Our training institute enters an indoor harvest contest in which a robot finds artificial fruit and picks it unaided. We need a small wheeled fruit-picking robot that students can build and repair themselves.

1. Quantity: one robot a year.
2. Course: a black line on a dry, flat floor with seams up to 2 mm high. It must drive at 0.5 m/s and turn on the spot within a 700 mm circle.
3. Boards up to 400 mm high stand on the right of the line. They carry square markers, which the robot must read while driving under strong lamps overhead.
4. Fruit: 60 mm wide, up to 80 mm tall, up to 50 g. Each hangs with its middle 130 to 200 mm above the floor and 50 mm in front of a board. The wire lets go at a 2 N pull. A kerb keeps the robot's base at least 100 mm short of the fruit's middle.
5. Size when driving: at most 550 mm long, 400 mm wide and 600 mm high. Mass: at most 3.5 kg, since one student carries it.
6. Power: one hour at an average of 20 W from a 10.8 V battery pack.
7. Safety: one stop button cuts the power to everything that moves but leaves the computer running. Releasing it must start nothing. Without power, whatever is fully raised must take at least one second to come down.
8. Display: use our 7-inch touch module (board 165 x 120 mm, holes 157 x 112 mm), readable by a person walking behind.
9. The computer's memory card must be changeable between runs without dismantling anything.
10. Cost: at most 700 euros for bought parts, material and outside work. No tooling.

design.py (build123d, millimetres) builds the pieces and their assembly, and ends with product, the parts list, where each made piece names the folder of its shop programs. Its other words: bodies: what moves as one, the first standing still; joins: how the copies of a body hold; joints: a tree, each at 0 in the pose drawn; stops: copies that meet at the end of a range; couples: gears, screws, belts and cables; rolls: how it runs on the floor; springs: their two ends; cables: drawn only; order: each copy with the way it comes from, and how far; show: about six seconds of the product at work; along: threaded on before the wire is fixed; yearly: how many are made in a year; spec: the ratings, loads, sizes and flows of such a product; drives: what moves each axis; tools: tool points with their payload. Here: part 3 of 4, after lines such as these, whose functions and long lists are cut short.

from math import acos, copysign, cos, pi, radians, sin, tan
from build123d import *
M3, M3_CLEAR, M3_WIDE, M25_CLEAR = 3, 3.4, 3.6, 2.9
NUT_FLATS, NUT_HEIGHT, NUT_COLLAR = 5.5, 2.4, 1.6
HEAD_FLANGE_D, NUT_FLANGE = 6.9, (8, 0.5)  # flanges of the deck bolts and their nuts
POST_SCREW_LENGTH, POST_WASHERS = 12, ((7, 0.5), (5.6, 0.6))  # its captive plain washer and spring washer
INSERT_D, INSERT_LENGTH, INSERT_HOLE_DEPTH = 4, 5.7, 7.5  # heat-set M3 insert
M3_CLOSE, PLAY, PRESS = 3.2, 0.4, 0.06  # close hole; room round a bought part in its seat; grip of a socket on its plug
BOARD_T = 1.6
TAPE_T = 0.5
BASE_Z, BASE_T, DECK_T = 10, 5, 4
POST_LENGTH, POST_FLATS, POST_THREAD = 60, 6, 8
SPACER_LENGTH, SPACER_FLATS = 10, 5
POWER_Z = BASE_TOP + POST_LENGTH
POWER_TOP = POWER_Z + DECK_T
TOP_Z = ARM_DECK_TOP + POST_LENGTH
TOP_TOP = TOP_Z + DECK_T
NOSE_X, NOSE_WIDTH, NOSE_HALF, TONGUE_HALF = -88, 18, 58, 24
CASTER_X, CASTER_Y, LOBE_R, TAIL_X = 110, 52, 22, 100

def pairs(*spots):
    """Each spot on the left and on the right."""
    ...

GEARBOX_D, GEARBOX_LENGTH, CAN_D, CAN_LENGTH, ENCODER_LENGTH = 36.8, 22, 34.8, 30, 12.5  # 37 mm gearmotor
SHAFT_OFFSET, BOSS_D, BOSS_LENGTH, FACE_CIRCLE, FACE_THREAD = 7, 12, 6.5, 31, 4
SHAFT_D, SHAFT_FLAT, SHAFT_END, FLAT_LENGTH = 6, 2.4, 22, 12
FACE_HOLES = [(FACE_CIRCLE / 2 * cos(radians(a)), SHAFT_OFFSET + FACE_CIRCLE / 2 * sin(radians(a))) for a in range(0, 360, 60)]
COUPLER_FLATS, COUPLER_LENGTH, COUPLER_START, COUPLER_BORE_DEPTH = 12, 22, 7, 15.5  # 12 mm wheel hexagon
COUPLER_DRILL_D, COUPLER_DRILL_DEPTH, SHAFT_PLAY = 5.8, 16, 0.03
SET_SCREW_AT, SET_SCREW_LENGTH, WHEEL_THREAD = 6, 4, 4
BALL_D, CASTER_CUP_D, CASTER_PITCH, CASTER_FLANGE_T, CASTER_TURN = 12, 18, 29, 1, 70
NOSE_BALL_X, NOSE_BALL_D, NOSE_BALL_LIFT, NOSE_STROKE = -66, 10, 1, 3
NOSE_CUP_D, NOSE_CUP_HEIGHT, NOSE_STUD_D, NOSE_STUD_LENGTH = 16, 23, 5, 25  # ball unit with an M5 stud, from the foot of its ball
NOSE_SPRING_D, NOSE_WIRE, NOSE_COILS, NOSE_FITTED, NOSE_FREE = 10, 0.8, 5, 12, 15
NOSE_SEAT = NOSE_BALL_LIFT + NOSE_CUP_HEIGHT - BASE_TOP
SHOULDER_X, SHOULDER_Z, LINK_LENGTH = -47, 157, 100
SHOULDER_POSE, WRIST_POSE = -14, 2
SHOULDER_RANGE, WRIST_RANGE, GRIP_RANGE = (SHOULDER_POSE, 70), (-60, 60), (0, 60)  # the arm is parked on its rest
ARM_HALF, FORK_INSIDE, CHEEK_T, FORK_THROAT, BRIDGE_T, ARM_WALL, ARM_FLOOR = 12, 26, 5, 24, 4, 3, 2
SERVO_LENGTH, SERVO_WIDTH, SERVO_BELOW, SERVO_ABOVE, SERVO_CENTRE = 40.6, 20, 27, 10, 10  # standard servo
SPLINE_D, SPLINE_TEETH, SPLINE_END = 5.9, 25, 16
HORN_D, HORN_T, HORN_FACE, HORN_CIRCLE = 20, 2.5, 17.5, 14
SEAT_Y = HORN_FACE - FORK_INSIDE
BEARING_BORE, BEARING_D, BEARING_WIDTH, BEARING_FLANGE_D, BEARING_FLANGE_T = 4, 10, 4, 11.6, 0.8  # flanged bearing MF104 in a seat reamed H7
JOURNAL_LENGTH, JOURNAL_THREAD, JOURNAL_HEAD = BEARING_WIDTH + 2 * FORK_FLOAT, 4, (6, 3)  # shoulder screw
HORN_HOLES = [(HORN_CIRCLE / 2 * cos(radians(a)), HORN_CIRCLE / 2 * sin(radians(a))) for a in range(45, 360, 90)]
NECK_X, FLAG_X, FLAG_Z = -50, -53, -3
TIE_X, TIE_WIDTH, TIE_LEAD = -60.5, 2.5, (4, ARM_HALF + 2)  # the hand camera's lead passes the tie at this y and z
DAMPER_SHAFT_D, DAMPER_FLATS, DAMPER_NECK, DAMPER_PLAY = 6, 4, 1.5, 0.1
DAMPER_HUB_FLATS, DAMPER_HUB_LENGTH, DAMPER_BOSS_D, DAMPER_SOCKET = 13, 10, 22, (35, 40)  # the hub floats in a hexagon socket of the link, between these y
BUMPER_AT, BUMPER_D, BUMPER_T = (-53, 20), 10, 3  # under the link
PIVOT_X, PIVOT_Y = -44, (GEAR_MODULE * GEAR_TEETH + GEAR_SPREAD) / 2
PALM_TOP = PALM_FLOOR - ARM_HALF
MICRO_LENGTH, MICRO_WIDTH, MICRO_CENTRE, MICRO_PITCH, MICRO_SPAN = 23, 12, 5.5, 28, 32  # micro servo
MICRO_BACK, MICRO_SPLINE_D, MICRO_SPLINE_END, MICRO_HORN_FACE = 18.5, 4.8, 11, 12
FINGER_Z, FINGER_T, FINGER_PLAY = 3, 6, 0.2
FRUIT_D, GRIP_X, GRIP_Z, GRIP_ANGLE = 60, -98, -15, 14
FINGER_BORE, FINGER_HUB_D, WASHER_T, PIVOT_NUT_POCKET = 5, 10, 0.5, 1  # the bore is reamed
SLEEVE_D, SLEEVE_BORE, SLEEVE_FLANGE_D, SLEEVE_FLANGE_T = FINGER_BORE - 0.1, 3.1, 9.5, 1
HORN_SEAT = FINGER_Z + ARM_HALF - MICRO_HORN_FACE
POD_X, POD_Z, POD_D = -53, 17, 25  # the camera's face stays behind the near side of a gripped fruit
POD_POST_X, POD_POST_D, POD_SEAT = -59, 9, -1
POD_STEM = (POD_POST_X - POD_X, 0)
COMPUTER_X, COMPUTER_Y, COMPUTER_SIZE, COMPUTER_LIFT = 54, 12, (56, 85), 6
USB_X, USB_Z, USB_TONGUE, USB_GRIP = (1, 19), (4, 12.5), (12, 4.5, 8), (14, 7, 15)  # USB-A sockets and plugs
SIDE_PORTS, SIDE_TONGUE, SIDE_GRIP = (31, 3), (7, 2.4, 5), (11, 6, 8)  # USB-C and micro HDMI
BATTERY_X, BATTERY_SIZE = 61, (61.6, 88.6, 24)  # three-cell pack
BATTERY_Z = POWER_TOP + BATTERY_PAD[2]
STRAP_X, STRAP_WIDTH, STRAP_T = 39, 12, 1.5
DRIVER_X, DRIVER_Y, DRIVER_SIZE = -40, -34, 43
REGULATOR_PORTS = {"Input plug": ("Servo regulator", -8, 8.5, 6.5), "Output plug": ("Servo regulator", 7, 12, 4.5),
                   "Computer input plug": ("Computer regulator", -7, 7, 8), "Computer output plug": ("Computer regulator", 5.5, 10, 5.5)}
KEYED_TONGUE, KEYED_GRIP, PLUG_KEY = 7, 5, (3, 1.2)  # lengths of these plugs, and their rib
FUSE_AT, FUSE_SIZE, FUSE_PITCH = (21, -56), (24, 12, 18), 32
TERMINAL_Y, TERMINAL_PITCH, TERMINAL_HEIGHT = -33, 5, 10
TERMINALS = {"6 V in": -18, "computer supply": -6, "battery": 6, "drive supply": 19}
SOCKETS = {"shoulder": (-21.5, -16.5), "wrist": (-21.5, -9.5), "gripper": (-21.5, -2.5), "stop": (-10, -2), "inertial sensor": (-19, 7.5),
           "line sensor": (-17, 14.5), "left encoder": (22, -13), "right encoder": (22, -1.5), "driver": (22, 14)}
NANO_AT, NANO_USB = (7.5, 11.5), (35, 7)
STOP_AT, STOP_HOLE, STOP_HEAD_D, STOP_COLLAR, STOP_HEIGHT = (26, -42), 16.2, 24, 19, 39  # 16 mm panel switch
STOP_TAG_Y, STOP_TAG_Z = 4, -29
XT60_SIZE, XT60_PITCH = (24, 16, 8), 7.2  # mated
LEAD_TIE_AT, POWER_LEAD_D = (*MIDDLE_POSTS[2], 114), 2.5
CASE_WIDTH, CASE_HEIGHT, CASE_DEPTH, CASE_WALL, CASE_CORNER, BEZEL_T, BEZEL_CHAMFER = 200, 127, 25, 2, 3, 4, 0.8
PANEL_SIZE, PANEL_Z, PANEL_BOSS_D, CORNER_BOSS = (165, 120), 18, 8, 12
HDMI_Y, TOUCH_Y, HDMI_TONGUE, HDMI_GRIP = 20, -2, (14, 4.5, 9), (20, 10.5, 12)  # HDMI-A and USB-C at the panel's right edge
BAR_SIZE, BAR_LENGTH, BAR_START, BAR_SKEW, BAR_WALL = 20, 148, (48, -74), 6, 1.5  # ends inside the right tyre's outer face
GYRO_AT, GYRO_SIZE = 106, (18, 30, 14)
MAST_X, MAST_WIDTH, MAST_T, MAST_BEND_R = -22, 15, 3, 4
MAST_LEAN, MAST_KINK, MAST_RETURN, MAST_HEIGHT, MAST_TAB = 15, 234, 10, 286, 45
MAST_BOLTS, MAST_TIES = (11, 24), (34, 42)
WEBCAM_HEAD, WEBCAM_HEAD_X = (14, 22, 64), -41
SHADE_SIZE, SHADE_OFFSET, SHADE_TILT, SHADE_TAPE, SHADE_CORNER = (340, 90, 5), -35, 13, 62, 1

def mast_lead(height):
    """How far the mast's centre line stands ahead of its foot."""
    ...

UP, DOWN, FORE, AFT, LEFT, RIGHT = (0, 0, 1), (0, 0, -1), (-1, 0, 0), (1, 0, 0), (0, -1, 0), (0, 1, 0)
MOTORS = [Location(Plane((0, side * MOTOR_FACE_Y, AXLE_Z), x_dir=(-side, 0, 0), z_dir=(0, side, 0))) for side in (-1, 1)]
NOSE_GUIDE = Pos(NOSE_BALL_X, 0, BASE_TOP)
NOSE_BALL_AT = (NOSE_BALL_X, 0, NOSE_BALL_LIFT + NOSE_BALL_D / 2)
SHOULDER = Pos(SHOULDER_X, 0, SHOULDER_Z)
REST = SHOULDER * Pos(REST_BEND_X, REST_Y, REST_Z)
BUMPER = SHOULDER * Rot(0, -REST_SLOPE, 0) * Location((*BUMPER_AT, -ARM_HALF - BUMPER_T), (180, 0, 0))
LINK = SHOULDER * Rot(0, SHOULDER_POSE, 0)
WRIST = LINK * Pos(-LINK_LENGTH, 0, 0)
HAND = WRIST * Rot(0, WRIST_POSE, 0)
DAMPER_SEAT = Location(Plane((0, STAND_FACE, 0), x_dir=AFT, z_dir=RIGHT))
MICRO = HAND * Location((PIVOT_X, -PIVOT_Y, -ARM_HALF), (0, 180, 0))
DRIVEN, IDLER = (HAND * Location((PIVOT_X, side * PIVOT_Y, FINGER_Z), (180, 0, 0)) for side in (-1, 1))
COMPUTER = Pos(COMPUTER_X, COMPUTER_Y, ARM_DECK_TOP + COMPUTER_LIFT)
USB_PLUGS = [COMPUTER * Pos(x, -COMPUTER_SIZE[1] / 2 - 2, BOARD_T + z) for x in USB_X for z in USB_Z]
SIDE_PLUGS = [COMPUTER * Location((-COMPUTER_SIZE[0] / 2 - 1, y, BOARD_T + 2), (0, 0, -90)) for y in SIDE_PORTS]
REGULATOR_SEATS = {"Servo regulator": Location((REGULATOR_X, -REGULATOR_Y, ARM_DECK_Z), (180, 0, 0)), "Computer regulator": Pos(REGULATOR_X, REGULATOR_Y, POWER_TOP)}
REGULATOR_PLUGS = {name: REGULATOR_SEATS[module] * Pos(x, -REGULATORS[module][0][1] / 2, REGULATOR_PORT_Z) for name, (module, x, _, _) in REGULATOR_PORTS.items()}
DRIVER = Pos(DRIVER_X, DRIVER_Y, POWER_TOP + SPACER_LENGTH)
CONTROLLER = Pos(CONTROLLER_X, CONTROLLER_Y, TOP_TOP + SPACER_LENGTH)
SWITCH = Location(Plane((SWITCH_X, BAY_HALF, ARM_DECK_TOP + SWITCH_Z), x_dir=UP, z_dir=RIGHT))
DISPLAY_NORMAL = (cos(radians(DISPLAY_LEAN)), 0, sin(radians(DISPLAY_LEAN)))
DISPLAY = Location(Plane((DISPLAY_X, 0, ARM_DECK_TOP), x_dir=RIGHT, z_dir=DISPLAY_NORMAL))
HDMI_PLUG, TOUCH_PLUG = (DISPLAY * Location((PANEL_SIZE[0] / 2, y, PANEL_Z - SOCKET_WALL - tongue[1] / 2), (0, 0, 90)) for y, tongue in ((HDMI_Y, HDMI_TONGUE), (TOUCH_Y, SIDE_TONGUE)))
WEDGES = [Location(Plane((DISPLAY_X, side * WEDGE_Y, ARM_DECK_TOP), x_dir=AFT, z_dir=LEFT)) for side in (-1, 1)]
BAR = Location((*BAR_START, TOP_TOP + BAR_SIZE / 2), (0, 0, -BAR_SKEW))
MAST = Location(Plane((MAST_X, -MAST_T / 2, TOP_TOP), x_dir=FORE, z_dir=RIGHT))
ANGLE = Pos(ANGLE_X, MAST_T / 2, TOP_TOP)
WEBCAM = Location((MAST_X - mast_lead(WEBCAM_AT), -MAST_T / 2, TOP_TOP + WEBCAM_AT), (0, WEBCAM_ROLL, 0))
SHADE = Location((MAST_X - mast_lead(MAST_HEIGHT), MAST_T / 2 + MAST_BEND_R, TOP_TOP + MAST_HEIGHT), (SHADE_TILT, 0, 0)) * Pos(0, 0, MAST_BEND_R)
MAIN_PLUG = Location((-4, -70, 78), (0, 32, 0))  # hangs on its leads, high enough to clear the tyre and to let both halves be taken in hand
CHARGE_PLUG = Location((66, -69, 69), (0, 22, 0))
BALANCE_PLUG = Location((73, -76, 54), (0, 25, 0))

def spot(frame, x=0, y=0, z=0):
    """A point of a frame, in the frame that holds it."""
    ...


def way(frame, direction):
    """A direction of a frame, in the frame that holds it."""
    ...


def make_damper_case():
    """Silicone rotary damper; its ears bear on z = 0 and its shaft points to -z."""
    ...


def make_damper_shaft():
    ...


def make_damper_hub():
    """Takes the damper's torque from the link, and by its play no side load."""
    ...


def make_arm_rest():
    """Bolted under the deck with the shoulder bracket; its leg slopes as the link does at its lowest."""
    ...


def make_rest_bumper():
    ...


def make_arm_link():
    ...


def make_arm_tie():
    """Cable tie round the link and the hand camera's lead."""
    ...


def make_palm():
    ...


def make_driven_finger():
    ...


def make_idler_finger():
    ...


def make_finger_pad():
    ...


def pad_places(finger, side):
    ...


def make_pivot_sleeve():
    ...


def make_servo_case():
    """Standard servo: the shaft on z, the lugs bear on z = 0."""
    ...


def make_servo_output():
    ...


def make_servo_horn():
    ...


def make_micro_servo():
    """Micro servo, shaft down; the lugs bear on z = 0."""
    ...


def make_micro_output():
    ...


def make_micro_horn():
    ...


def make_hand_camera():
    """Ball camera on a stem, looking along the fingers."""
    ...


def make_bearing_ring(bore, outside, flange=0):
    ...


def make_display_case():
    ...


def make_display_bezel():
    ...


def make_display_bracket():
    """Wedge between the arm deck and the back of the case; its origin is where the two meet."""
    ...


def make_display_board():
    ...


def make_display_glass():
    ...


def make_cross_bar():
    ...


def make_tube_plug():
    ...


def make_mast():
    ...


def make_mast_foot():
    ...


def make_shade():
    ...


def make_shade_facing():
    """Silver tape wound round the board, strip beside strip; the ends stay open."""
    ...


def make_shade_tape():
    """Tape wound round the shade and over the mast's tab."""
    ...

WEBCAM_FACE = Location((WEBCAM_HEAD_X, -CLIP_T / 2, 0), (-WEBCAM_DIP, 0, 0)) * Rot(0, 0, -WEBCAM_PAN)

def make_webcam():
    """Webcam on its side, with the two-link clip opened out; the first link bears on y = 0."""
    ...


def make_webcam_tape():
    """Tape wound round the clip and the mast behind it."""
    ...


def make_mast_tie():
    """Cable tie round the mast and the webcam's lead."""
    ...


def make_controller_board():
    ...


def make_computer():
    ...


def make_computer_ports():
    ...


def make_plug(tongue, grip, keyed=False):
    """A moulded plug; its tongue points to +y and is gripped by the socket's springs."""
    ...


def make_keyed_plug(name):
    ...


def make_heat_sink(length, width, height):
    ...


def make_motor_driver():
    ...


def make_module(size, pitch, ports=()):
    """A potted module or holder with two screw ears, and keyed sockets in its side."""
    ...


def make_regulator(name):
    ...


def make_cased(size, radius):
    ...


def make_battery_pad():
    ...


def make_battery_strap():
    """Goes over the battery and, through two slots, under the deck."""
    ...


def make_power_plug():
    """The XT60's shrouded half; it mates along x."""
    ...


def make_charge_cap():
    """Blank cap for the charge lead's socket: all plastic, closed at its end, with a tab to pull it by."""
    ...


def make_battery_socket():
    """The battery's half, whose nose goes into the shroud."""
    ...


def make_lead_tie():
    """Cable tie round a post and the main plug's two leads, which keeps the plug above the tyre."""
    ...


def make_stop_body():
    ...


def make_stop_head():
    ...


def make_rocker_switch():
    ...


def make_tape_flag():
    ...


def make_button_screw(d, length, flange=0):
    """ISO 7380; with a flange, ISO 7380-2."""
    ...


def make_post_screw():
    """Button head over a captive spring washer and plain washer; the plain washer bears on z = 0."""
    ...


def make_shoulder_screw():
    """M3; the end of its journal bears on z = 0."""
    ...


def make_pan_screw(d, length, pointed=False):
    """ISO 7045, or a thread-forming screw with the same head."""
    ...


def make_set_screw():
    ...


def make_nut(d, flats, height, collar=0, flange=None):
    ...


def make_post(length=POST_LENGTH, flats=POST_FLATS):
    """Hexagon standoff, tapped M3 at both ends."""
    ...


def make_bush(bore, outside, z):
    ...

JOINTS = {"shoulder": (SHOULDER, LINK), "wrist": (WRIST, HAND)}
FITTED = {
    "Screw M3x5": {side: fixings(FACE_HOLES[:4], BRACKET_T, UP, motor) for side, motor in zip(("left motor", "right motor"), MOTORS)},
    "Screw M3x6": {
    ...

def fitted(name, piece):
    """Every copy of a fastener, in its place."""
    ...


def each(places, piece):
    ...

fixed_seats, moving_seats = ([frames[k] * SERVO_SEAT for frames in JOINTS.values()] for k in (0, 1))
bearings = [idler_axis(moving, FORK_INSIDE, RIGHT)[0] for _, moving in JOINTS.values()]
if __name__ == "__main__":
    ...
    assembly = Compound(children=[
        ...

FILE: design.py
        SHOULDER * DAMPER_SEAT * make_damper_case(),  # Damper case-1
        LINK * DAMPER_SEAT * make_damper_shaft(),  # Damper shaft-1
        LINK * DAMPER_SEAT * Pos(0, 0, -DAMPER_NECK - DAMPER_HUB_LENGTH) * make_damper_hub(),  # Damper hub-1
        REST * make_arm_rest(),  # Arm rest-1
        BUMPER * make_rest_bumper(),  # Rest bumper-1
        LINK * make_arm_link(),  # Arm link-1
        HAND * make_palm(),  # Palm-1
        *each(fixed_seats, make_servo_case()),  # Servo case
        *each(moving_seats, make_servo_output()),  # Servo output
        *each(moving_seats, make_servo_horn()),  # Servo horn
        *each(bearings, make_bearing_ring(BEARING_BORE, 5.8)),  # Bearing inner ring
        *each(bearings, make_bearing_ring(6.4, BEARING_D, BEARING_FLANGE_D)),  # Bearing outer ring
        MICRO * make_micro_servo(),  # Micro servo-1
        MICRO * make_micro_output(),  # Micro output-1
        DRIVEN * Pos(0, 0, HORN_SEAT + MICRO_HORN_FACE) * make_micro_horn(),  # Micro horn-1
        DRIVEN * make_driven_finger(),  # Driven finger-1
        IDLER * make_idler_finger(),  # Idler finger-1
        *each(pad_places(DRIVEN, 1) + pad_places(IDLER, -1), make_finger_pad()),  # Finger pad
        HAND * Pos(PIVOT_X, PIVOT_Y, PALM_TOP + SLEEVE_FLANGE_T) * make_pivot_sleeve(),  # Pivot sleeve-1
        HAND * Pos(PIVOT_X, PIVOT_Y, FINGER_Z + FINGER_PLAY) * make_bush(M3_CLOSE, 7, (0, WASHER_T)),  # Pivot washer-1
        HAND * Pos(POD_X, 0, POD_Z) * make_hand_camera(),  # Hand camera-1
        LINK * Pos(FLAG_X, SEAT_Y + ARM_WALL + TAPE_T, FLAG_Z) * make_tape_flag(),  # Tape flag-1
        LINK * Pos(TIE_X, 0, 0) * make_arm_tie(),  # Arm tie-1
        *each(WEDGES, make_display_bracket()),  # Display bracket
        DISPLAY * make_display_case(),  # Display case-1
        DISPLAY * Pos(0, 0, PANEL_Z) * make_display_board(),  # Display board-1
        DISPLAY * Pos(0, 0, PANEL_Z + BOARD_T) * make_display_glass(),  # Display glass-1
        DISPLAY * Pos(0, 0, CASE_DEPTH) * make_display_bezel(),  # Display bezel-1
        HDMI_PLUG * make_plug(HDMI_TONGUE, HDMI_GRIP),  # Display plug-1
        BAR * make_cross_bar(),  # Cross bar-1
        BAR * make_tube_plug(),  # Tube plug-1
        BAR * Pos(0, GYRO_AT, BAR_SIZE / 2) * make_cased(GYRO_SIZE, 2),  # Inertial sensor-1
        ANGLE * make_mast_foot(),  # Mast foot-1
        MAST * make_mast(),  # Mast-1
        *each([Location((MAST_X - mast_lead(h), -MAST_T / 2, TOP_TOP + h), (0, -MAST_LEAN, 0)) for h in MAST_TIES], make_mast_tie()),  # Mast tie
        WEBCAM * make_webcam(),  # Webcam-1
        WEBCAM * make_webcam_tape(),  # Webcam tape-1
        SHADE * Pos(SHADE_OFFSET, SHADE_SIZE[1] / 2, TAPE_T - SHADE_SIZE[2]) * make_shade(),  # Shade-1
        SHADE * Pos(SHADE_OFFSET, SHADE_SIZE[1] / 2, -SHADE_SIZE[2] / 2) * make_shade_facing(),  # Shade facing-1
        SHADE * make_shade_tape(),  # Shade tape-1
        Pos(BATTERY_X, 0, POWER_TOP) * make_battery_pad(),  # Battery pad-1
        Pos(BATTERY_X, 0, BATTERY_Z) * make_cased(BATTERY_SIZE, 3),  # Battery-1
        Pos(STRAP_X, 0, POWER_Z) * make_battery_strap(),  # Battery strap-1
        MAIN_PLUG * make_power_plug(),  # Power plug-1
        CHARGE_PLUG * make_charge_cap(),  # Charge cap-1
        *each([MAIN_PLUG, CHARGE_PLUG], make_battery_socket()),  # Battery socket
        Pos(*LEAD_TIE_AT) * make_lead_tie(),  # Lead tie-1

        BALANCE_PLUG * make_cased((12, 5, 8), 0.5),  # Balance plug-1
        Pos(*FUSE_AT, POWER_TOP) * make_module(FUSE_SIZE, FUSE_PITCH),  # Fuse holder-1
        DRIVER * make_motor_driver(),  # Motor driver-1
        DRIVER * Pos(-13, 0, BOARD_T) * make_heat_sink(16, 23, 24),  # Driver heat sink-1
        REGULATOR_SEATS["Servo regulator"] * make_regulator("Servo regulator"),  # Servo regulator-1
        REGULATOR_SEATS["Computer regulator"] * make_regulator("Computer regulator"),  # Computer regulator-1
        REGULATOR_PLUGS["Input plug"] * make_keyed_plug("Input plug"),  # Input plug-1
        REGULATOR_PLUGS["Output plug"] * make_keyed_plug("Output plug"),  # Output plug-1
        REGULATOR_PLUGS["Computer input plug"] * make_keyed_plug("Computer input plug"),  # Computer input plug-1
        REGULATOR_PLUGS["Computer output plug"] * make_keyed_plug("Computer output plug"),  # Computer output plug-1
        COMPUTER * make_computer(),  # Computer-1
        COMPUTER * Pos(0, 0, BOARD_T) * make_computer_ports(),  # Computer ports-1
        COMPUTER * Pos(0, 12, BOARD_T) * make_heat_sink(36, 40, 14),  # Computer cooler-1
        *each(USB_PLUGS, make_plug(USB_TONGUE, USB_GRIP)),  # USB plug
        *each([*SIDE_PLUGS, TOUCH_PLUG], make_plug(SIDE_TONGUE, SIDE_GRIP)),  # Angled plug
        SWITCH * make_rocker_switch(),  # Main switch-1
        CONTROLLER * make_controller_board(),  # Controller board-1
        Pos(*STOP_AT, TOP_TOP) * make_stop_body(),  # Stop switch-1
        Pos(*STOP_AT, TOP_TOP) * make_stop_head(),  # Stop button-1
        Pos(*STOP_AT, TOP_Z - 3) * make_nut(STOP_HOLE - 0.2, 19, 3),  # Stop switch nut-1
        *fitted("Spacer", make_post(SPACER_LENGTH, SPACER_FLATS)),  # Spacer
        *fitted("Computer spacer", make_bush(2.7, 5, (0, COMPUTER_LIFT))),  # Computer spacer
        *fitted("Insert", make_bush(M3, INSERT_D, (-INSERT_LENGTH, 0))),  # Insert
        *fitted("Screw M3x5", make_button_screw(3, 5)),  # Screw M3x5
        *fitted("Screw M3x6", make_button_screw(3, 6)),  # Screw M3x6
        *fitted("Screw M3x8", make_button_screw(3, 8)),  # Screw M3x8
        *fitted("Screw M3x10", make_button_screw(3, 10)),  # Screw M3x10
        *fitted("Screw M3x12", make_button_screw(3, 12)),  # Screw M3x12
        *fitted("Screw M3x16", make_button_screw(3, 16)),  # Screw M3x16
        *fitted("Post screw", make_post_screw()),  # Post screw
        *fitted("Deck bolt", make_button_screw(3, 12, HEAD_FLANGE_D)),  # Deck bolt
        *fitted("Long deck bolt", make_button_screw(3, 16, HEAD_FLANGE_D)),  # Long deck bolt
        *fitted("Finger pivot screw", make_button_screw(3, 20)),  # Finger pivot screw
        *fitted("Bezel screw", make_pan_screw(3, 10)),  # Bezel screw
        *fitted("Wheel screw", make_button_screw(4, 8)),  # Wheel screw
        *fitted("Bearing screw", make_shoulder_screw()),  # Bearing screw
        *fitted("Set screw", make_set_screw()),  # Set screw
        *fitted("Servo screw", make_pan_screw(2.9, 9.5, True)),  # Servo screw
        *fitted("Micro servo screw", make_pan_screw(2.2, 9.5, True)),  # Micro servo screw
        *fitted("Micro horn screw", make_pan_screw(2.5, 8)),  # Micro horn screw
        *fitted("Computer screw", make_pan_screw(2.5, 16)),  # Computer screw
        *fitted("Nut M2.5", make_nut(2.5, 5, 2)),  # Nut M2.5
        *fitted("Deck nut", make_nut(M3, NUT_FLATS, NUT_HEIGHT + NUT_FLANGE[1], NUT_COLLAR, NUT_FLANGE)),  # Deck nut
        *fitted("Lock nut", make_nut(M3, NUT_FLATS, NUT_HEIGHT, NUT_COLLAR)),  # Lock nut
    ])


# ================================================================ The product
def copies(piece, *groups):
    """The names of a fastener's copies in those groups."""
    owners = [group for group, places in FITTED[piece].items() for _ in places]
    return [f"{piece}-{k}" for k, group in enumerate(owners, 1) if group in groups]


def put(names, direction, travel=40):
    return {"put": [names] if isinstance(names, str) else names, "from": direction, "travel": travel}


def fit(piece, group, travel=30):
    """A group of fasteners goes in along its axis."""
    return put(copies(piece, group), way(FITTED[piece][group][0], UP), travel)


def bolt(screw, group):
    return [fit(screw, group), fit("Deck nut" if group in FITTED["Deck nut"] else "Lock nut", group, 12)]


def wind(name):
    return {"put": [name], "in_place": "wound"}


def group(name, *steps):
    return {"group": name, "steps": list(steps)}


def made(material, finish, *names):
    return {name: {"folder": name.lower().replace(" ", "_"), "material": material, "finish": finish} for name in names}


def bought(name, finish, grams, material="ABS", threads=()):
    return {"bought": name, "finish": finish, "grams": grams, "material": material} | ({"threads": list(threads)} if threads else {})


def thread(d, start, end, male=False):
    return {"male": male, "d": d, "pitch": {2.5: 0.45, 3: 0.5, 4: 0.7, 5: 0.8, 16: 1}[d], "from": start, "to": end}


def wheel_drive(k, side):
    out, inward = way(MOTORS[k - 1], UP), way(MOTORS[k - 1], DOWN)
    return [group(f"{side} drive", {"put": [f"Motor bracket-{k}"]}, put([f"Gearmotor-{k}", f"Motor shaft-{k}"], inward, 70), put(f"Encoder-{k}", inward),
                  fit("Screw M3x5", f"{side} motor"), put(f"Coupler-{k}", out), fit("Set screw", side)),
            put(f"@{side} drive", UP, 60)]


def servo_in(k, name):
    """The servo is lowered into its cradle, so that its lead goes down the lead way."""
    return [fit("Insert", name, 10), put([f"Servo case-{k}", f"Servo output-{k}"], way(JOINTS[name][0], UP)), fit("Servo screw", name), put(f"Servo horn-{k}", LEFT, 15)]


def fork_on(k, name):
    """The fork has slid on until the horn lies in its seat; the bearing and its shoulder screw go in from outside, and the horn is screwed fast."""
    return [put([f"Bearing inner ring-{k}", f"Bearing outer ring-{k}"], RIGHT, 25), fit("Bearing screw", name), fit("Screw M3x8", f"{name} horn"), fit("Screw M3x6", f"{name} spline")]


def joint_parts(k, name):
    """What stands with a servo's case, and what turns with its output."""
    return ([f"Servo case-{k}", f"Bearing inner ring-{k}", *copies("Servo screw", name), *copies("Bearing screw", name), *copies("Insert", name)],
            [f"Servo output-{k}", f"Servo horn-{k}", f"Bearing outer ring-{k}", *copies("Screw M3x8", f"{name} horn"), *copies("Screw M3x6", f"{name} spline")])


BLACK, DARK = "#1b1c1e plastic", "#2c2e30 plastic"
GEARMOTOR = "DC gear motor 37 mm, 12 V 4.1 W, 28:1, 3.2 A stalled"
WHEEL = "robot wheel 65 x 26 with rubber tyre and 12 mm hexagon socket"
CASTER = "ball caster, flanged, 12 mm ball"
SERVO = "standard servo, metal gears, 6 V, 1.08 N m, 2.5 A stalled"
NOSE_BALL = "ball caster with stud M5 x 25, 10 mm ball"
DAMPER = "rotary damper 25 mm, silicone, one-way, 0.4 N m at 20 rpm"
MICRO_SERVO = "micro servo MG92B, metal gears, two ball bearings, 6 V, 0.34 N m, 1.2 A stalled"
BEARING = "flanged ball bearing MF104ZZ, 4 x 10 x 4"
PANEL = "display module 7 inch, HDMI with USB touch, 5 V 2.5 W"
SBC = "single-board computer 85 x 56, 5 V 6 W"
H_BRIDGE = "dual motor driver module 4.5 to 15 V, 2 x 3.6 A"
STOP = "latching stop switch 16 mm, one NC contact, 3 A"
POST_THREADS = [thread(3, (0, 0, 0), (0, 0, POST_THREAD)), thread(3, (0, 0, POST_LENGTH), (0, 0, POST_LENGTH - POST_THREAD))]
NOSE_STUD_END = NOSE_CUP_HEIGHT - NOSE_BALL_D / 2 + NOSE_STUD_LENGTH
HAND_UP, HAND_DOWN, SCREEN_OUT = way(HAND, UP), way(HAND, DOWN), DISPLAY_NORMAL


def run(*points, body="frame", frame=Location()):
    """A stretch of cable that moves with one body."""
    return [(body, spot(frame, *point)) for point in points]


def lead(d, finish, leaves, arrives, points):
    """A cable through points; it leaves the first and arrives at the last in the directions given."""
    at = [Vector(point) for _, point in points]
    between = [(b - a).normalized() + (c - b).normalized() for a, b, c in zip(at, at[1:], at[2:])]
    ways = [tuple(Vector(w).normalized()) for w in (leaves, *between, arrives)]
    return {"d": d, "finish": finish, "through": [[body, point, w] for (body, point), w in zip(points, ways)]}


def terminal(name, pole=0):
    return spot(CONTROLLER, TERMINALS[name] + pole * TERMINAL_PITCH / 2, TERMINAL_Y, BOARD_T + TERMINAL_HEIGHT)


def socket(name, pin=0):
    return spot(CONTROLLER, SOCKETS[name][0] + pin, SOCKETS[name][1], BOARD_T + 2)


def stop_tag(side):
    return STOP_AT[0] - 1.5, STOP_AT[1] + side * STOP_TAG_Y, TOP_TOP + STOP_TAG_Z


def usb(k):
    return spot(USB_PLUGS[k], 0, -USB_GRIP[2], 0)


def xt60(frame, end, pole):
    return spot(frame, end * XT60_SIZE[0] / 2, 0, pole * XT60_PITCH / 2)


def tied(pole):
    return LEAD_TIE_AT[0] + pole * POWER_LEAD_D / 2, LEAD_TIE_AT[1] - (POST_FLATS + POWER_LEAD_D) / 2, LEAD_TIE_AT[2]


def regulator_lead(name):
    return spot(REGULATOR_PLUGS[name], 0, -KEYED_GRIP, 0)


def elbow(plug, grip):
    """Where the lead leaves an angled plug at the display."""
    return spot(plug, 0, -grip[2] / 2, -grip[1] / 2)


def motor_socket(k, x):
    return spot(MOTORS[k], x, SHAFT_OFFSET + CAN_D / 2 + 1, 6 - GEARBOX_LENGTH - CAN_LENGTH - ENCODER_LENGTH)


RED_LEAD, BLACK_LEAD, BLUE_LEAD = "#e0303a rubber", "black rubber", "#8fb4e8 rubber"
BATTERY_SIDE, FUSE_TOP = -BATTERY_SIZE[1] / 2, POWER_TOP + FUSE_SIZE[2]
ON_ARM, ON_HAND = {"body": "arm", "frame": LINK}, {"body": "hand", "frame": HAND}

# Supply rails
#   10.8 V: battery (20 A continuous, with its own protection), XT60, 10 A fuse, main switch, controller J1 (XT30 male); on from J2 (JST XH) to the computer's regulator.
#     Ordinary work takes 2 A, and all five motors stalled at once 10.7 A, which pack and fuse carry; the fuse opens from 13.5 A, well under the pack's rating.
#     The pack's charge lead ends in a female XT60, whose contacts lie sunk in its nose, under a blank cap with no metal in it.
#   10.8 V switched, 9.6 A peak: relay K1 (12 V coil, 10 A) on the controller; from J3 (XT30 female) to the motor driver and the servo regulator.
#     The start button SW1 pulls K1 in, and it holds itself from its own output until the stop button opens its coil. Releasing that button, or switching on, starts nothing.
#   6 V, 8 A (6.2 A peak): servo regulator, controller J4 (JST VH), servo sockets J5 to J7 (Molex KK, polarised).
#   5 V, 5 A: computer's regulator, computer; by USB to display, webcam and hand camera.
#   5 V, 0.5 A: converter U1 on the controller; Nano, encoders, line sensor, inertial sensor.
# Loads and inputs
#   Wheel motors, 2.9 A stalled at 10.8 V: the driver's two bridges (3.6 A each), a twin lead each; PWM, pulled low on the board, and direction from J9 (D6, D7; D11, D8).
#   Encoders: J12 and J13 (D2, D3; D4, D5), four cores each. There are no brakes and no fans.
#   Shoulder and wrist servos, 2.5 A stalled, and gripper servo, 1.2 A: J5 to J7 (D9, D10, D12), three cores each.
#   Line sensor: J10 (A0 to A3). Inertial sensor: J11 (A4, A5). Stop button: J8, in the relay's coil circuit; A6 reads the switched rail, and the controller clears its commands when that drops.
CABLES = [
    lead(3.5, RED_LEAD, (-0.4, -1, 0), way(MAIN_PLUG, FORE),  # battery plus to the main plug
         run((86, BATTERY_SIDE, 99), (74, -66, 96), (50, -75, 77), (25, -72, 63), xt60(MAIN_PLUG, 1, -1))),
    lead(3.5, BLACK_LEAD, (-0.4, -1, 0), way(MAIN_PLUG, FORE),  # battery minus to the main plug
         run((76, BATTERY_SIDE, 99), (64, -62, 97), (44, -69, 82), (24, -69, 69), xt60(MAIN_PLUG, 1, 1))),
    lead(1.8, RED_LEAD, LEFT, way(CHARGE_PLUG, FORE),  # charge lead, plus
         run((87, BATTERY_SIDE, 91), (88, -62, 88), (89, -71, 72), (85, -70, 61), xt60(CHARGE_PLUG, 1, -1))),
    lead(1.8, BLACK_LEAD, LEFT, way(CHARGE_PLUG, FORE),  # charge lead, minus
         run((83, BATTERY_SIDE, 91), (83, -60, 89), (88, -67, 77), (86, -68, 69), xt60(CHARGE_PLUG, 1, 1))),
    lead(1.2, RED_LEAD, LEFT, way(BALANCE_PLUG, DOWN),  # balance lead, flat
         run((79, BATTERY_SIDE, 88), (80, -62, 87), (84, -71, 80), (82, -77, 70), spot(BALANCE_PLUG, 0, 0, 8))),
    lead(POWER_LEAD_D, RED_LEAD, way(MAIN_PLUG, FORE), DOWN,  # main plug to the fuse
         run(xt60(MAIN_PLUG, -1, 1), (-15, -69, 95), (-4, -62, 107), tied(1), (5, -62, 122), (16, -59, 119), (FUSE_AT[0] - 6, FUSE_AT[1], FUSE_TOP))),
    lead(POWER_LEAD_D, BLACK_LEAD, way(MAIN_PLUG, FORE), DOWN,  # main plug to the controller, minus
         run(xt60(MAIN_PLUG, -1, -1), (-21, -68, 94), (-9, -61, 106), tied(-1), (-2, -62, 125), (9, -54, 133), (18, -31, 140), (20, -24, 180), (24, -22, 210), (25, -20, 235), (25, -9, 239), terminal("battery", 1))),
    lead(2.5, RED_LEAD, UP, RIGHT,  # fuse to the main switch
         run((FUSE_AT[0] + 6, FUSE_AT[1], FUSE_TOP), (25, -44, 111), (19, -6, 121), (16, 6, 141), (14, 8, 170), (28, 26, 186), spot(SWITCH, -2.5, 0, -17.1))),
    lead(2.5, RED_LEAD, LEFT, DOWN,  # main switch to the controller
         run(spot(SWITCH, 2.5, 0, -17.1), (40, 15, 190), (25, -12, 195), (20, -19, 211), (20, -20, 234), (20, -8, 238), terminal("battery", -1))),
    lead(3, BLACK_LEAD, UP, RIGHT,  # controller to the computer's regulator, twin
         run(terminal("computer supply"), (9, -10, 237), (6, -21, 231), (9, -18, 210), (9, -4, 183), (9, 15, 160), (9, 16, 141), (2, 13, 121), (-18, 10, 104), (-37, 17, 92), regulator_lead("Computer input plug"))),
    lead(3, BLACK_LEAD, LEFT, RIGHT,  # regulator to the computer, twin
         run(regulator_lead("Computer output plug"), (-23, 21, 92), (-5, 20, 104), (12, 23, 123), (19, 25, 142), spot(SIDE_PLUGS[0], SIDE_GRIP[0] / 2, -4, 0))),
    lead(3.5, BLACK_LEAD, UP, FORE,  # controller to the motor driver, twin
         run(terminal("drive supply"), (35, -11, 240), (35, -25, 235), (34, -23, 207), (22, -16, 180), (16, -18, 141), (8, -34, 106), spot(DRIVER, DRIVER_SIZE / 2, -4, 7))),
    lead(3, BLACK_LEAD, AFT, LEFT,  # motor driver to the servo regulator, twin
         run(spot(DRIVER, DRIVER_SIZE / 2, -9, 7), (-8, -41, 105), (-15, -29, 118), (-27, -16, 121), (-41, -19, 126), regulator_lead("Input plug"))),
    lead(3, BLACK_LEAD, RIGHT, DOWN,  # servo regulator to the controller, twin
         run(regulator_lead("Output plug"), (-20, -21, 127), (-2, -20, 128), (9, -24, 141), (11, -23, 181), (5, -16, 205), (-3, -21, 229), (-1, -10, 236), terminal("6 V in"))),
    lead(2.5, BLACK_LEAD, UP, DOWN,  # driver signals, five cores
         run(socket("driver"), (30, 36, 246), (10, 2, 248), (2, -22, 226), (-4, -24, 204), (-2, -40, 170), (-2, -43, 141), (-8, -32, 116), spot(DRIVER, 18, 8, 9))),
    lead(3, BLACK_LEAD, LEFT, DOWN,  # left motor, twin
         run(spot(DRIVER, 4, -DRIVER_SIZE / 2, 7), (-48, -69, 92), (-68, -67, 72), (-71, -62, 45), (-57, -52, 34), (-33, -18, 54), (-16, -10, 69), motor_socket(0, -4))),
    lead(3, BLACK_LEAD, RIGHT, DOWN,  # right motor, twin
         run(spot(DRIVER, 4, DRIVER_SIZE / 2, 7), (-46, 3, 95), (-68, 8, 87), (-68, 10, 68), (-40, 10, 66), (-16, 9, 70), motor_socket(1, 4))),
    lead(2.5, BLACK_LEAD, UP, DOWN,  # left encoder, four cores
         run(socket("left encoder"), (39, 10, 240), (40, -14, 232), (39, -20, 205), (20, -8, 180), (13, -8, 141), (6, -9, 100), motor_socket(0, 4))),
    lead(2.5, BLACK_LEAD, UP, DOWN,  # right encoder, four cores
         run(socket("right encoder"), (36, 20, 246), (30, -12, 238), (29, -23, 207), (16, -14, 182), (11, -1, 141), (5, 8, 100), motor_socket(1, -4))),
    lead(3, BLACK_LEAD, UP, DOWN,  # line sensor, six cores
         run(socket("line sensor"), (-8, 36, 250), (-4, -8, 245), (-7, -24, 222), (-7, -23, 203), (-7, -42, 170), (-5, -46, 141), (-16, -60, 117), (-50, -62, 112), (-73, -55, 90), (-76, -50, 58), (-85, -18, 38), (NOSE_X, 0, BASE_Z + 8))),
    lead(2, BLACK_LEAD, way(BAR, RIGHT), DOWN,  # inertial sensor, four cores
         run(spot(BAR, 0, GYRO_AT + GYRO_SIZE[1] / 2, BAR_SIZE / 2 + 7), (54, 60, 238), (30, 62, 244), (4, 49, 243), socket("inertial sensor"))),
    lead(1.5, BLACK_LEAD, FORE, DOWN,  # relay coil to the stop button
         run(stop_tag(-1), (10, -40, 184), (13, -23, 205), (11, -14, 236), (7, 14, 242), socket("stop", -1))),
    lead(1.5, BLACK_LEAD, FORE, DOWN,  # stop button to minus
         run(stop_tag(1), (14, -35, 184), (16, -24, 205), (15, -14, 236), (11, 14, 243), socket("stop", 1))),
    lead(3, BLACK_LEAD, (-0.45, 0, 1), DOWN,  # shoulder servo, three cores
         run(spot(SHOULDER, SERVO_CENTRE - SERVO_LENGTH / 2 - 1, 14, 2), (-57, 9, 172), (-41, -1, 176), (-25, -24, 184), (-23, -40, 203), (-18, -33, 220), (-10, -10, 234), (-6, 6, 235), socket("shoulder"))),
    lead(3, BLACK_LEAD, way(LINK, (-0.45, 0, -1)), DOWN,  # wrist servo, three cores
         run((SERVO_CENTRE - SERVO_LENGTH / 2 - 1 - LINK_LENGTH, 14, -2), (-110, 11, -16), (-95, -3, -21), (-80, -22, -30), (-58, -20, -45), (-40, -4, -30), (-39, -1, 0), (-24, -8, 18), **ON_ARM)
         + run((-36, -20, 183), (-32, -38, 200), (-24, -40, 215), (-12, -23, 232), (-8, 6, 241), socket("wrist"))),
    lead(3, BLACK_LEAD, way(HAND, AFT), DOWN,  # gripper servo, three cores
         run((PIVOT_X - MICRO_CENTRE + MICRO_LENGTH / 2, -PIVOT_Y, -ARM_HALF - 14), (-25, -14, -29), **ON_HAND)
         + run((-78, -16, -58), (-58, -11, -62), (-40, -1, -50), (-36, 8, -26), (-39, 6, 0), (-24, 0, 18), **ON_ARM)
         + run((-36, -12, 187), (-35, -30, 208), (-24, -32, 225), (-12, -12, 242), (-8, 12, 245), socket("gripper"))),
    lead(3.5, BLUE_LEAD, way(HAND, AFT), RIGHT,  # hand camera, USB
         run((POD_X + POD_D / 2 + 2, 0, POD_Z), (-25, -4, 17), (-10, -26, 16), (-14, -48, 13), (-36, -57, 6), (-48, -58, -12), (-41, -54, -29), (-20, -45, -25), **ON_HAND)
         + run((-91, -39, -8), (-84, -20, 14), (-74, 0, 15), (TIE_X, *TIE_LEAD), (-42, 7, 15), (-19, 11, 19), **ON_ARM)
         + run((-26, 8, 181), (3, -1, 175), (40, -6, 180), (66, -30, 184), (64, -55, 182), (69, -59, 170), usb(3))),
    lead(3, BLACK_LEAD, way(WEBCAM, (1, 0, -0.1)), RIGHT,  # webcam, USB
         run(spot(WEBCAM * WEBCAM_FACE, 0, WEBCAM_HEAD[1] / 2, -22), (-72, -8, 378), (-41, -6, 362), (-30, -6, 340), (-34, -6, 311), (-41, -4, 280), (MAST_X - mast_lead(MAST_TIES[1]), -3.2, TOP_TOP + MAST_TIES[1]), (MAST_X - mast_lead(MAST_TIES[0]), -3.2, TOP_TOP + MAST_TIES[0]), (-17, -7, 225), (-4, -57, 214), (14, -70, 201), (42, -70, 186), (56, -64, 170), usb(1))),
    lead(3, BLACK_LEAD, RIGHT, RIGHT,  # controller to the computer, USB
         run(spot(CONTROLLER, NANO_AT[0], *NANO_USB), (36, 86, 231), (66, 88, 241), (88, 58, 234), (86, 5, 216), (77, -31, 206), (70, -55, 190), (64, -68, 168), (58, -62, 156), usb(0))),
    lead(3.5, BLACK_LEAD, UP, DISPLAY_NORMAL,  # display, HDMI
         run(spot(SIDE_PLUGS[1], 0, -4, SIDE_GRIP[1] / 2), (32, 17, 172), (60, 26, 172), (86, 38, 170), (99, 50, 168), (106, 66, 164), (114, 84, 162), elbow(HDMI_PLUG, HDMI_GRIP))),
    lead(3, BLACK_LEAD, LEFT, DISPLAY_NORMAL,  # display, USB
         run(usb(2), (77, -57, 162), (83, -50, 174), (87, -20, 168), (89, 10, 163), (91, 38, 160), (100, 52, 158), (109, 70, 151), (122, 84, 143), elbow(TOUCH_PLUG, SIDE_GRIP))),
]

product = {
    "name": "Fruit-picking contest robot",
    "yearly": 1,
    "pieces": {
        **made("acrylic", BLACK, "Bottom deck", "Power deck", "Arm deck", "Top deck"),
        **made("PETG", BLACK, "Computer bay", "Shoulder bracket", "Arm link", "Palm", "Display bracket", "Nose guide", "Damper hub"),
        **made("spring steel", "steel", "Nose spring"),
        **made("PETG", DARK, "Driven finger", "Idler finger", "Display case", "Display bezel"),
        **made("foam", "black foam", "Finger pad"),
        **made("steel DC01", "black paint", "Motor bracket"),
        **made("brass C360", "brass", "Pivot sleeve"),
        "Coupler": {"folder": "coupler", "material": "brass C360", "finish": "brass", "threads": [
            thread(4, (0, 0, COUPLER_LENGTH), (0, 0, COUPLER_DRILL_DEPTH + 1)), thread(3, (0, COUPLER_FLATS / 2, SET_SCREW_AT), (0, SHAFT_D / 2, SET_SCREW_AT))]},
        **made("aluminium 6063-T6", "#2c2e30 paint", "Cross bar"),
        **made("aluminium 6063-T6", "#1b1c1e paint", "Mast foot"),
        **made("aluminium 5052-H32", "#6f7783 paint", "Mast"),
        **made("aluminium 5052-H32", "#1b1c1e paint", "Arm rest"),
        **made("card", "#b08a5a card", "Shade"),
        **made("FR4", BLACK, "Controller board"),
        "Gearmotor": bought(GEARMOTOR, "blackened steel", 175, "steel DC01", [thread(3, (x, y, 0), (x, y, -FACE_THREAD)) for x, y in FACE_HOLES]),
        "Encoder": bought("Hall encoder, two channels, 13 lines, 5 V", BLACK, 12),
        "Motor shaft": bought(GEARMOTOR, "steel", 7, "steel C45"),
        "Rim": bought(WHEEL, "#565d7c plastic", 14),
        "Tyre": bought(WHEEL, "black rubber", 22, "rubber NR"),
        "Caster cup": bought(CASTER, "zinc steel", 14, "steel DC01"),
        "Caster ball": bought(CASTER, "chrome", 7, "bearing steel 100Cr6"),
        "Nose cup": bought(NOSE_BALL, "zinc steel", 22, "free-cutting steel 11SMnPb30", [thread(5, (0, 0, NOSE_STUD_END), (0, 0, NOSE_STUD_END - NOSE_STUD_LENGTH), True)]),
        "Nose ball": bought(NOSE_BALL, "chrome", 4, "bearing steel 100Cr6"),
        "Nose nut": {"bought": f"ISO10511 M{NOSE_STUD_D}", "finish": "blackened steel"},
        "Damper case": bought(DAMPER, BLACK, 8, "PC"),
        "Damper shaft": bought(DAMPER, "steel", 4, "stainless steel 303"),
        "Rest bumper": {"bought": f"FOOT {BUMPER_D}x{BUMPER_T}"},
        "Line sensor": bought("line sensor module, four infrared channels, 5 V 0.3 W", BLACK, 8, "FR4"),
        "Servo case": bought(SERVO, BLACK, 53),
        "Servo output": bought(SERVO, "brass", 2.2, "brass C360", [thread(3, (0, 0, SPLINE_END), (0, 0, SPLINE_END - 6))]),
        "Servo horn": bought("disc horn 25T, four M3 on 14", "aluminium", 2.5, "aluminium 6061-T6", [thread(3, (x, y, HORN_FACE), (x, y, HORN_FACE - HORN_T)) for x, y in HORN_HOLES]),
        "Micro servo": bought(MICRO_SERVO, "#18244a plastic", 13),
        "Micro output": bought(MICRO_SERVO, "brass", 1, "brass C360", [thread(2.5, (0, 0, -MICRO_SPLINE_END), (0, 0, 6 - MICRO_SPLINE_END))]),
        "Micro horn": bought("single-arm horn 20T", BLACK, 0.3, "PA6"),
        "Bearing inner ring": bought(BEARING, "steel", 0.5, "bearing steel 100Cr6"),
        "Bearing outer ring": bought(BEARING, "steel", 1.3, "bearing steel 100Cr6"),
        "Hand camera": bought("USB ball camera 25 mm, 5 V 0.6 W", DARK, 10, threads=[thread(3, (*POD_STEM, POD_SEAT - POD_Z), (*POD_STEM, POD_SEAT - POD_Z + 7))]),
        "Webcam": bought("USB webcam 720p with clip, 5 V 1 W", BLACK, 60),
        "Webcam tape": bought("adhesive tape, wound", "#2f5fd0 plastic", 1.5, "PVC"),
        "Shade tape": bought("adhesive tape, wound", "#3f7ff0 plastic", 6, "PVC"),
        "Shade facing": bought("silver adhesive tape 48 wide, wound", "#b9bcc2 plastic", 14, "PVC"),
        "Tape flag": bought("adhesive marker tape", "#7fd0b8 plastic", 0.2, "PVC"),
        "Mast tie": bought("cable tie 4 x 100", "white plastic", 0.4, "PA6"),
        "Arm tie": bought("cable tie 2.5 x 160", BLACK, 0.4, "PA6"),
        "Lead tie": bought("cable tie 2.5 x 100", BLACK, 0.3, "PA6"),
        "Tube plug": bought("ribbed end plug for square tube 20 x 1.5", "#45494e plastic", 2, "LDPE"),
        "Inertial sensor": bought("inertial sensor, cased, I2C, 5 V 0.1 W", "#2f62e0 plastic", 9),
        "Display board": bought(PANEL, "#1d3f8a plastic", 75, "FR4"),
        "Display glass": bought(PANEL, "#69706f plastic", 160, "glass"),
        "Battery": bought("lithium battery pack 10.8 V 2500 mAh, high-drain cells for 20 A, with protection and thermistor", "#e6e6e2 plastic", 180),
        "Battery pad": bought("self-adhesive hook-and-loop pad 50 x 70, both halves", BLACK, 3, "PA6"),
        "Battery strap": bought("hook-and-loop strap 12 x 300", "#3a3fb5 plastic", 4, "fabric"),
        "Power plug": bought("XT60 plug, male, 30 A", "#f2b02c plastic", 3.5, "PA6"),
        "Charge cap": bought("blank insulating cap for an XT60 socket, without contacts", "#f2b02c plastic", 0.8, "PA6"),
        "Battery socket": bought("XT60 socket, female, 30 A", "#f2b02c plastic", 3.5, "PA6"),
        "Balance plug": bought("JST XH plug, four poles", "white plastic", 0.5, "PA6"),
        "Fuse holder": bought("blade fuse holder with moulded-in leads and 10 A fuse", BLACK, 10, "PA6"),
        "Motor driver": bought(H_BRIDGE, "#b8262a plastic", 16, "FR4"),
        "Driver heat sink": bought(H_BRIDGE, "black paint", 12, "aluminium 6063-T6"),
        "Servo regulator": bought("step-down converter module 12 V to 6 V 8 A", BLACK, 28),
        "Computer regulator": bought("step-down converter module 12 V to 5 V 5 A", BLACK, 28),
        "Computer": bought(SBC, "#1c5a32 plastic", 30, "FR4"),
        "Computer ports": bought(SBC, "steel", 16, "steel DC01"),
        "Computer cooler": bought("heat sink 36 x 40 x 14 with adhesive thermal pad", "black paint", 28, "aluminium 6063-T6"),
        "USB plug": bought("USB-A plug, moulded on its lead", BLACK, 3, "PVC"),
        "Angled plug": bought("angled plug (USB-C, micro HDMI), moulded on its lead", BLACK, 1, "PVC"),
        "Display plug": bought("angled plug, HDMI-A, moulded on its lead", BLACK, 5, "PVC"),
        **{name: bought(f"keyed plug {width} x {height}, two poles, 10 A", "white plastic", 0.7, "PA6") for name, (_, _, width, height) in REGULATOR_PORTS.items()},
        "Main switch": {"bought": "SWITCH rocker"},
        "Stop switch": bought(STOP, BLACK, 12, threads=[thread(16, (0, 0, 0), (0, 0, -12), True)]),
        "Stop button": bought(STOP, "#c8201e plastic", 5),
        "Stop switch nut": bought("panel nut M16 x 1", BLACK, 1, "PA6", [thread(16, (0, 0, 0), (0, 0, 3))]),
        "Brass post": bought("brass standoff M3 x 60, hexagon 6, female both ends", "brass", 15, "brass C360", POST_THREADS),
        "Black post": bought("black aluminium standoff M3 x 60, hexagon 6, female both ends", "black paint", 4.8, "aluminium 6061-T6", POST_THREADS),
        "Spacer": bought("brass standoff M3 x 10, female both ends", "brass", 1.3, "brass C360", [thread(3, (0, 0, 0), (0, 0, SPACER_LENGTH))]),
        "Computer spacer": bought("nylon spacer 2.7 x 5 x 6", "white plastic", 0.1, "PA6"),
        "Insert": {"bought": f"INSERT M3x{INSERT_LENGTH}"},
        **{f"Screw M3x{length}": {"bought": f"ISO7380 M3x{length}"} for length in (5, 6, 8, 10, 12, 16)},
        "Post screw": bought(f"button head screw M3 x {POST_SCREW_LENGTH} with captive spring washer and plain washer (SEMS), hex key 2", "blackened steel", 1, "bolt steel 23MnB4",
                             [thread(3, (0, 0, 0), (0, 0, sum(t for _, t in POST_WASHERS) - POST_SCREW_LENGTH), True)]),
        **{name: bought(f"flanged button head screw M3 x {length}, hex key 2", "blackened steel", grams, "bolt steel 23MnB4", [thread(3, (0, 0, 0), (0, 0, -length), True)])
           for name, length, grams in (("Deck bolt", 12, 0.9), ("Long deck bolt", 16, 1.1))},
        "Finger pivot screw": {"bought": "ISO7380 M3x20"},
        "Pivot washer": {"bought": "ISO7089 M3"},
        "Bezel screw": {"bought": "ISO7045 M3x10", "finish": "chrome"},
        "Wheel screw": {"bought": "ISO7380 M4x8", "finish": "blackened steel"},
        "Bearing screw": bought("shoulder screw 4 x 6 with thread M3 x 4, hex key 2", "blackened steel", 1.4, "alloy steel 42CrMo4", [thread(3, (0, 0, 0), (0, 0, -JOURNAL_THREAD), True)]),
        "Set screw": {"bought": f"ISO4026 M3x{SET_SCREW_LENGTH}"},
        "Servo screw": {"bought": "TAPPING 2.9x9.5", "finish": "blackened steel"},
        "Micro servo screw": {"bought": "TAPPING 2.2x9.5"},
        "Micro horn screw": {"bought": "ISO7045 M2.5x8"},
        "Computer screw": {"bought": "ISO7045 M2.5x16"},
        "Nut M2.5": {"bought": "ISO4032 M2.5"},
        "Deck nut": bought("flanged nylon-insert lock nut M3", "blackened steel", 0.6, "cold-heading steel C10C", [thread(3, (0, 0, 0), (0, 0, NUT_HEIGHT + NUT_FLANGE[1]))]),
        "Lock nut": {"bought": "ISO10511 M3", "finish": "blackened steel"},
    },
    "bodies": {
        "frame": [],
        **{f"{side} wheel": [f"{piece}-{k}" for piece in ("Motor shaft", "Coupler", "Set screw", "Rim", "Tyre", "Wheel screw")] for k, side in ((1, "left"), (2, "right"))},
        "left ball": ["Caster ball-1"],
        "right ball": ["Caster ball-2"],
        "nose plunger": ["Nose cup-1", "Nose nut-1"],
        "nose ball": ["Nose ball-1"],
        "arm": ["Arm link-1", "Tape flag-1", "Arm tie-1", "Damper shaft-1", "Damper hub-1", *joint_parts(1, "shoulder")[1], *joint_parts(2, "wrist")[0]],
        "hand": ["Palm-1", "Micro servo-1", "Micro servo screw-1", "Micro servo screw-2", "Pivot sleeve-1", "Pivot washer-1", "Finger pivot screw-1", *copies("Lock nut", "idler finger"),
                 "Hand camera-1", *copies("Screw M3x16", "hand camera"), *joint_parts(2, "wrist")[1]],
        "driven finger": ["Driven finger-1", "Finger pad-1", "Finger pad-2", "Micro output-1", "Micro horn-1", "Micro horn screw-1"],
        "idler finger": ["Idler finger-1", "Finger pad-3", "Finger pad-4"],
    },
    "joins": [
        ["Bearing outer ring-1", "Arm link-1", "glue"], ["Bearing outer ring-2", "Palm-1", "glue"],  # bonded under the flange, so that the ring cannot creep in the plastic
        *[[f"Finger pad-{k}", "Driven finger-1" if k < 3 else "Idler finger-1", "glue"] for k in range(1, 5)],
        # The inserts are knurled and melted in
        *[[insert, f"Display bracket-{k % 2 + 1}", "press"] for k, insert in enumerate(copies("Insert", "bracket feet", "bracket faces"))],
        *[[insert, "Display case-1", "press"] for insert in copies("Insert", "bezel")],
        *[[insert, "Nose guide-1", "press"] for insert in copies("Insert", "nose guide")],
        *[[insert, "Shoulder bracket-1", "press"] for insert in copies("Insert", "shoulder", "damper")],
        [*copies("Insert", "wrist"), "Arm link-1", "press"],
        ["Tube plug-1", "Cross bar-1", "press"],  # it grips by thin ribs that fold over
        # These stick by adhesive tape or their own adhesive backing
        ["Inertial sensor-1", "Cross bar-1", "glue"], ["Tape flag-1", "Arm link-1", "glue"], ["Computer cooler-1", "Computer-1", "glue"], ["Rest bumper-1", "Arm rest-1", "glue"],
        ["Webcam tape-1", "Webcam-1", "glue"], ["Webcam tape-1", "Mast-1", "glue"], ["Shade facing-1", "Shade-1", "glue"],
        ["Shade tape-1", "Shade facing-1", "glue"], ["Shade tape-1", "Mast-1", "glue"],
        ["Battery pad-1", "Power deck-1", "glue"], ["Battery pad-1", "Battery-1", "glue"],  # one half sticks to each, and they peel apart
        ["Mast tie-1", "Mast-1", "tie"], ["Mast tie-2", "Mast-1", "tie"], ["Arm tie-1", "Arm link-1", "tie"], ["Lead tie-1", "Black post-5", "tie"],
        ["Battery strap-1", "Battery-1", "tie"],  # it also passes under the deck, and opens by hook and loop
        ["Main switch-1", "Computer bay-1", "snap"],
        *[[f"Encoder-{k}", f"Gearmotor-{k}", "press"] for k in (1, 2)],  # the encoder is sold fitted to its motor
        # The plugs are held by the springs of their sockets, and pull out by hand
        *[[f"USB plug-{k}", "Computer ports-1", "press"] for k in range(1, 5)],
        *[[f"Angled plug-{k}", "Computer-1", "press"] for k in (1, 2)],
        ["Angled plug-3", "Display board-1", "press"], ["Display plug-1", "Display board-1", "press"],
        ["Power plug-1", "Battery socket-1", "press"], ["Charge cap-1", "Battery socket-2", "press"],
        *[[f"{plug}-1", f"{module}-1", "press"] for plug, (module, *_) in REGULATOR_PORTS.items()],
    ],

    "joints": [
        *[{"name": f"{side} wheel", "type": "hinge", "on": "frame", "moves": f"{side} wheel", "at": spot(motor), "axis": RIGHT} for side, motor in zip(("left", "right"), MOTORS)],
        # A caster's ball turns every way; the hinge is its turn in straight running
        *[{"name": f"{side} caster", "type": "hinge", "on": "frame", "moves": f"{side} ball", "at": (x, y, BALL_D / 2), "axis": RIGHT}
          for side, (x, y) in zip(("left", "right"), pairs((CASTER_X, CASTER_Y)))],
        {"name": "nose stroke", "type": "slide", "on": "frame", "moves": "nose plunger", "at": spot(NOSE_GUIDE), "axis": UP, "range": [0, NOSE_STROKE]},
        {"name": "nose caster", "type": "hinge", "on": "nose plunger", "moves": "nose ball", "at": NOSE_BALL_AT, "axis": RIGHT},
        # Each arm joint has its whole range, but not with every value of the other: the controller keeps the hand between 45 degrees below level
        # (22 over the floor, and 9 when the nose dips to its stop) and 75 above (the mast)
        {"name": "shoulder", "type": "hinge", "on": "frame", "moves": "arm", "at": spot(SHOULDER), "axis": RIGHT, "range": [a - SHOULDER_POSE for a in SHOULDER_RANGE]},
        {"name": "wrist", "type": "hinge", "on": "arm", "moves": "hand", "at": spot(WRIST), "axis": RIGHT, "range": [a - WRIST_POSE for a in WRIST_RANGE]},
        {"name": "gripper", "type": "hinge", "on": "hand", "moves": "driven finger", "at": spot(DRIVEN), "axis": HAND_UP, "range": GRIP_RANGE},
        {"name": "idler finger", "type": "hinge", "on": "hand", "moves": "idler finger", "at": spot(IDLER), "axis": HAND_UP},
    ],
    "stops": [{"joint": "shoulder", "at": SHOULDER_RANGE[0] - SHOULDER_POSE, "between": ["Arm link-1", "Rest bumper-1"]},
              {"joint": "nose stroke", "at": 0, "between": ["Nose nut-1", "Nose guide-1"]},
              {"joint": "nose stroke", "at": NOSE_STROKE, "between": ["Nose cup-1", "Nose guide-1"]}],
    "springs": [{"copy": "Nose spring-1", "from": ["nose plunger", spot(NOSE_GUIDE, z=NOSE_SEAT)], "to": ["frame", spot(NOSE_GUIDE, z=NOSE_SEAT + NOSE_FITTED)]}],
    "couples": [{"follows": "idler finger", "drive": "gripper", "ratio": -1, "between": ["Idler finger-1", "Driven finger-1"]}],
    "drives": [
        # The 12 V wheel motors are rated here for the pack's 10.8 V
        {"joint": "left wheel", "by": ["Gearmotor-1", "Motor shaft-1"], "rated": 0.1, "peak": 0.4, "speed": 1550},
        {"joint": "right wheel", "by": ["Gearmotor-2", "Motor shaft-2"], "rated": 0.1, "peak": 0.4, "speed": 1550},
        # The shoulder rises at this speed; against its damper the controller lowers it at 90 deg/s at most, which takes 0.3 N m less the arm's weight
        {"joint": "shoulder", "by": ["Servo case-1", "Servo output-1"], "rated": 0.54, "peak": 1.08, "speed": 350},
        {"joint": "wrist", "by": ["Servo case-2", "Servo output-2"], "rated": 0.54, "peak": 1.08, "speed": 350},
        {"joint": "gripper", "by": ["Micro servo-1", "Micro output-1"], "rated": 0.17, "peak": 0.34, "speed": 600},
    ],
    "tools": [{"on": "Palm-1", "at": spot(HAND, GRIP_X, 0, GRIP_Z), "payload_kg": 0.05}],
    "rolls": {"along": FORE, "wheels": [["left wheel", "Tyre-1"], ["right wheel", "Tyre-2"], ["left caster", "Caster ball-1"], ["right caster", "Caster ball-2"]]},
    "cables": CABLES,
    "order": [
        {"put": ["Bottom deck-1"]},
        put(["Caster cup-1", "Caster ball-1"], DOWN), put(["Caster cup-2", "Caster ball-2"], DOWN), *bolt("Screw M3x12", "casters"),
        group("nose", {"put": ["Nose guide-1"]}, fit("Insert", "nose guide", 10), put("Nose spring-1", DOWN), put(["Nose cup-1", "Nose ball-1"], DOWN, 50), put("Nose nut-1", UP, 15)),
        put("@nose", UP), fit("Post screw", "nose guide"),
        put("Line sensor-1", DOWN), *bolt("Long deck bolt", "line sensor"),
        *wheel_drive(1, "left"), *wheel_drive(2, "right"), *bolt("Deck bolt", "motor brackets"),
        put(["Rim-1", "Tyre-1"], LEFT), fit("Wheel screw", "left"), put(["Rim-2", "Tyre-2"], RIGHT), fit("Wheel screw", "right"),
        fit("Brass post", "lower"), fit("Black post", "lower"), fit("Post screw", "lower post feet"),
        group("power deck", {"put": ["Power deck-1"]},
              put("Fuse holder-1", UP), *bolt("Deck bolt", "fuse holder"), put("Computer regulator-1", UP), *bolt("Deck bolt", "computer regulator"),
              fit("Spacer", "driver"), fit("Screw M3x8", "driver spacers"),
              fit("Brass post", "middle"), fit("Black post", "middle"), fit("Post screw", "middle post feet")),
        put("@power deck", UP), fit("Post screw", "lower post heads"), put(["Computer input plug-1", "Computer output plug-1"], LEFT, 10),
        put(["Motor driver-1", "Driver heat sink-1"], UP), fit("Screw M3x6", "driver"),
        put("Battery pad-1", UP), put("Battery-1", UP), wind("Battery strap-1"), put(["Battery socket-1", "Battery socket-2"], (0, -1, 2)), put("Balance plug-1", LEFT),
        put("Power plug-1", way(MAIN_PLUG, FORE), 10), put("Charge cap-1", way(CHARGE_PLUG, FORE), 10),
        group("shoulder", {"put": ["Shoulder bracket-1"]}, fit("Insert", "damper", 10), *servo_in(1, "shoulder")),
        group("arm deck", {"put": ["Arm deck-1"]},
              put("Servo regulator-1", DOWN), *bolt("Deck bolt", "servo regulator"),
              put("@shoulder", UP), *bolt("Deck bolt", "shoulder bracket"),
              put("Arm rest-1", DOWN), *bolt("Long deck bolt", "arm rest"), put("Rest bumper-1", way(BUMPER, DOWN), 10),
              put(["Input plug-1", "Output plug-1"], RIGHT, 10),
              fit("Computer spacer", "computer"), put(["Computer-1", "Computer ports-1"], UP), fit("Computer screw", "computer"), fit("Nut M2.5", "computer"),
              put("Computer cooler-1", UP), put([f"USB plug-{k}" for k in range(1, 5)], LEFT, 12), put(["Angled plug-1", "Angled plug-2"], FORE, 8),
              *[step for k in (1, 2) for step in (
                  group(f"display bracket {k}", {"put": [f"Display bracket-{k}"]},
                        put(copies("Insert", "bracket feet")[k - 1::2], DOWN, 10), put(copies("Insert", "bracket faces")[k - 1::2], SCREEN_OUT, 10)),
                  put(f"@display bracket {k}", UP))],
              fit("Post screw", "display brackets"), fit("Brass post", "upper"), fit("Post screw", "upper post feet")),
        put("@arm deck", UP), fit("Post screw", "middle post heads"),
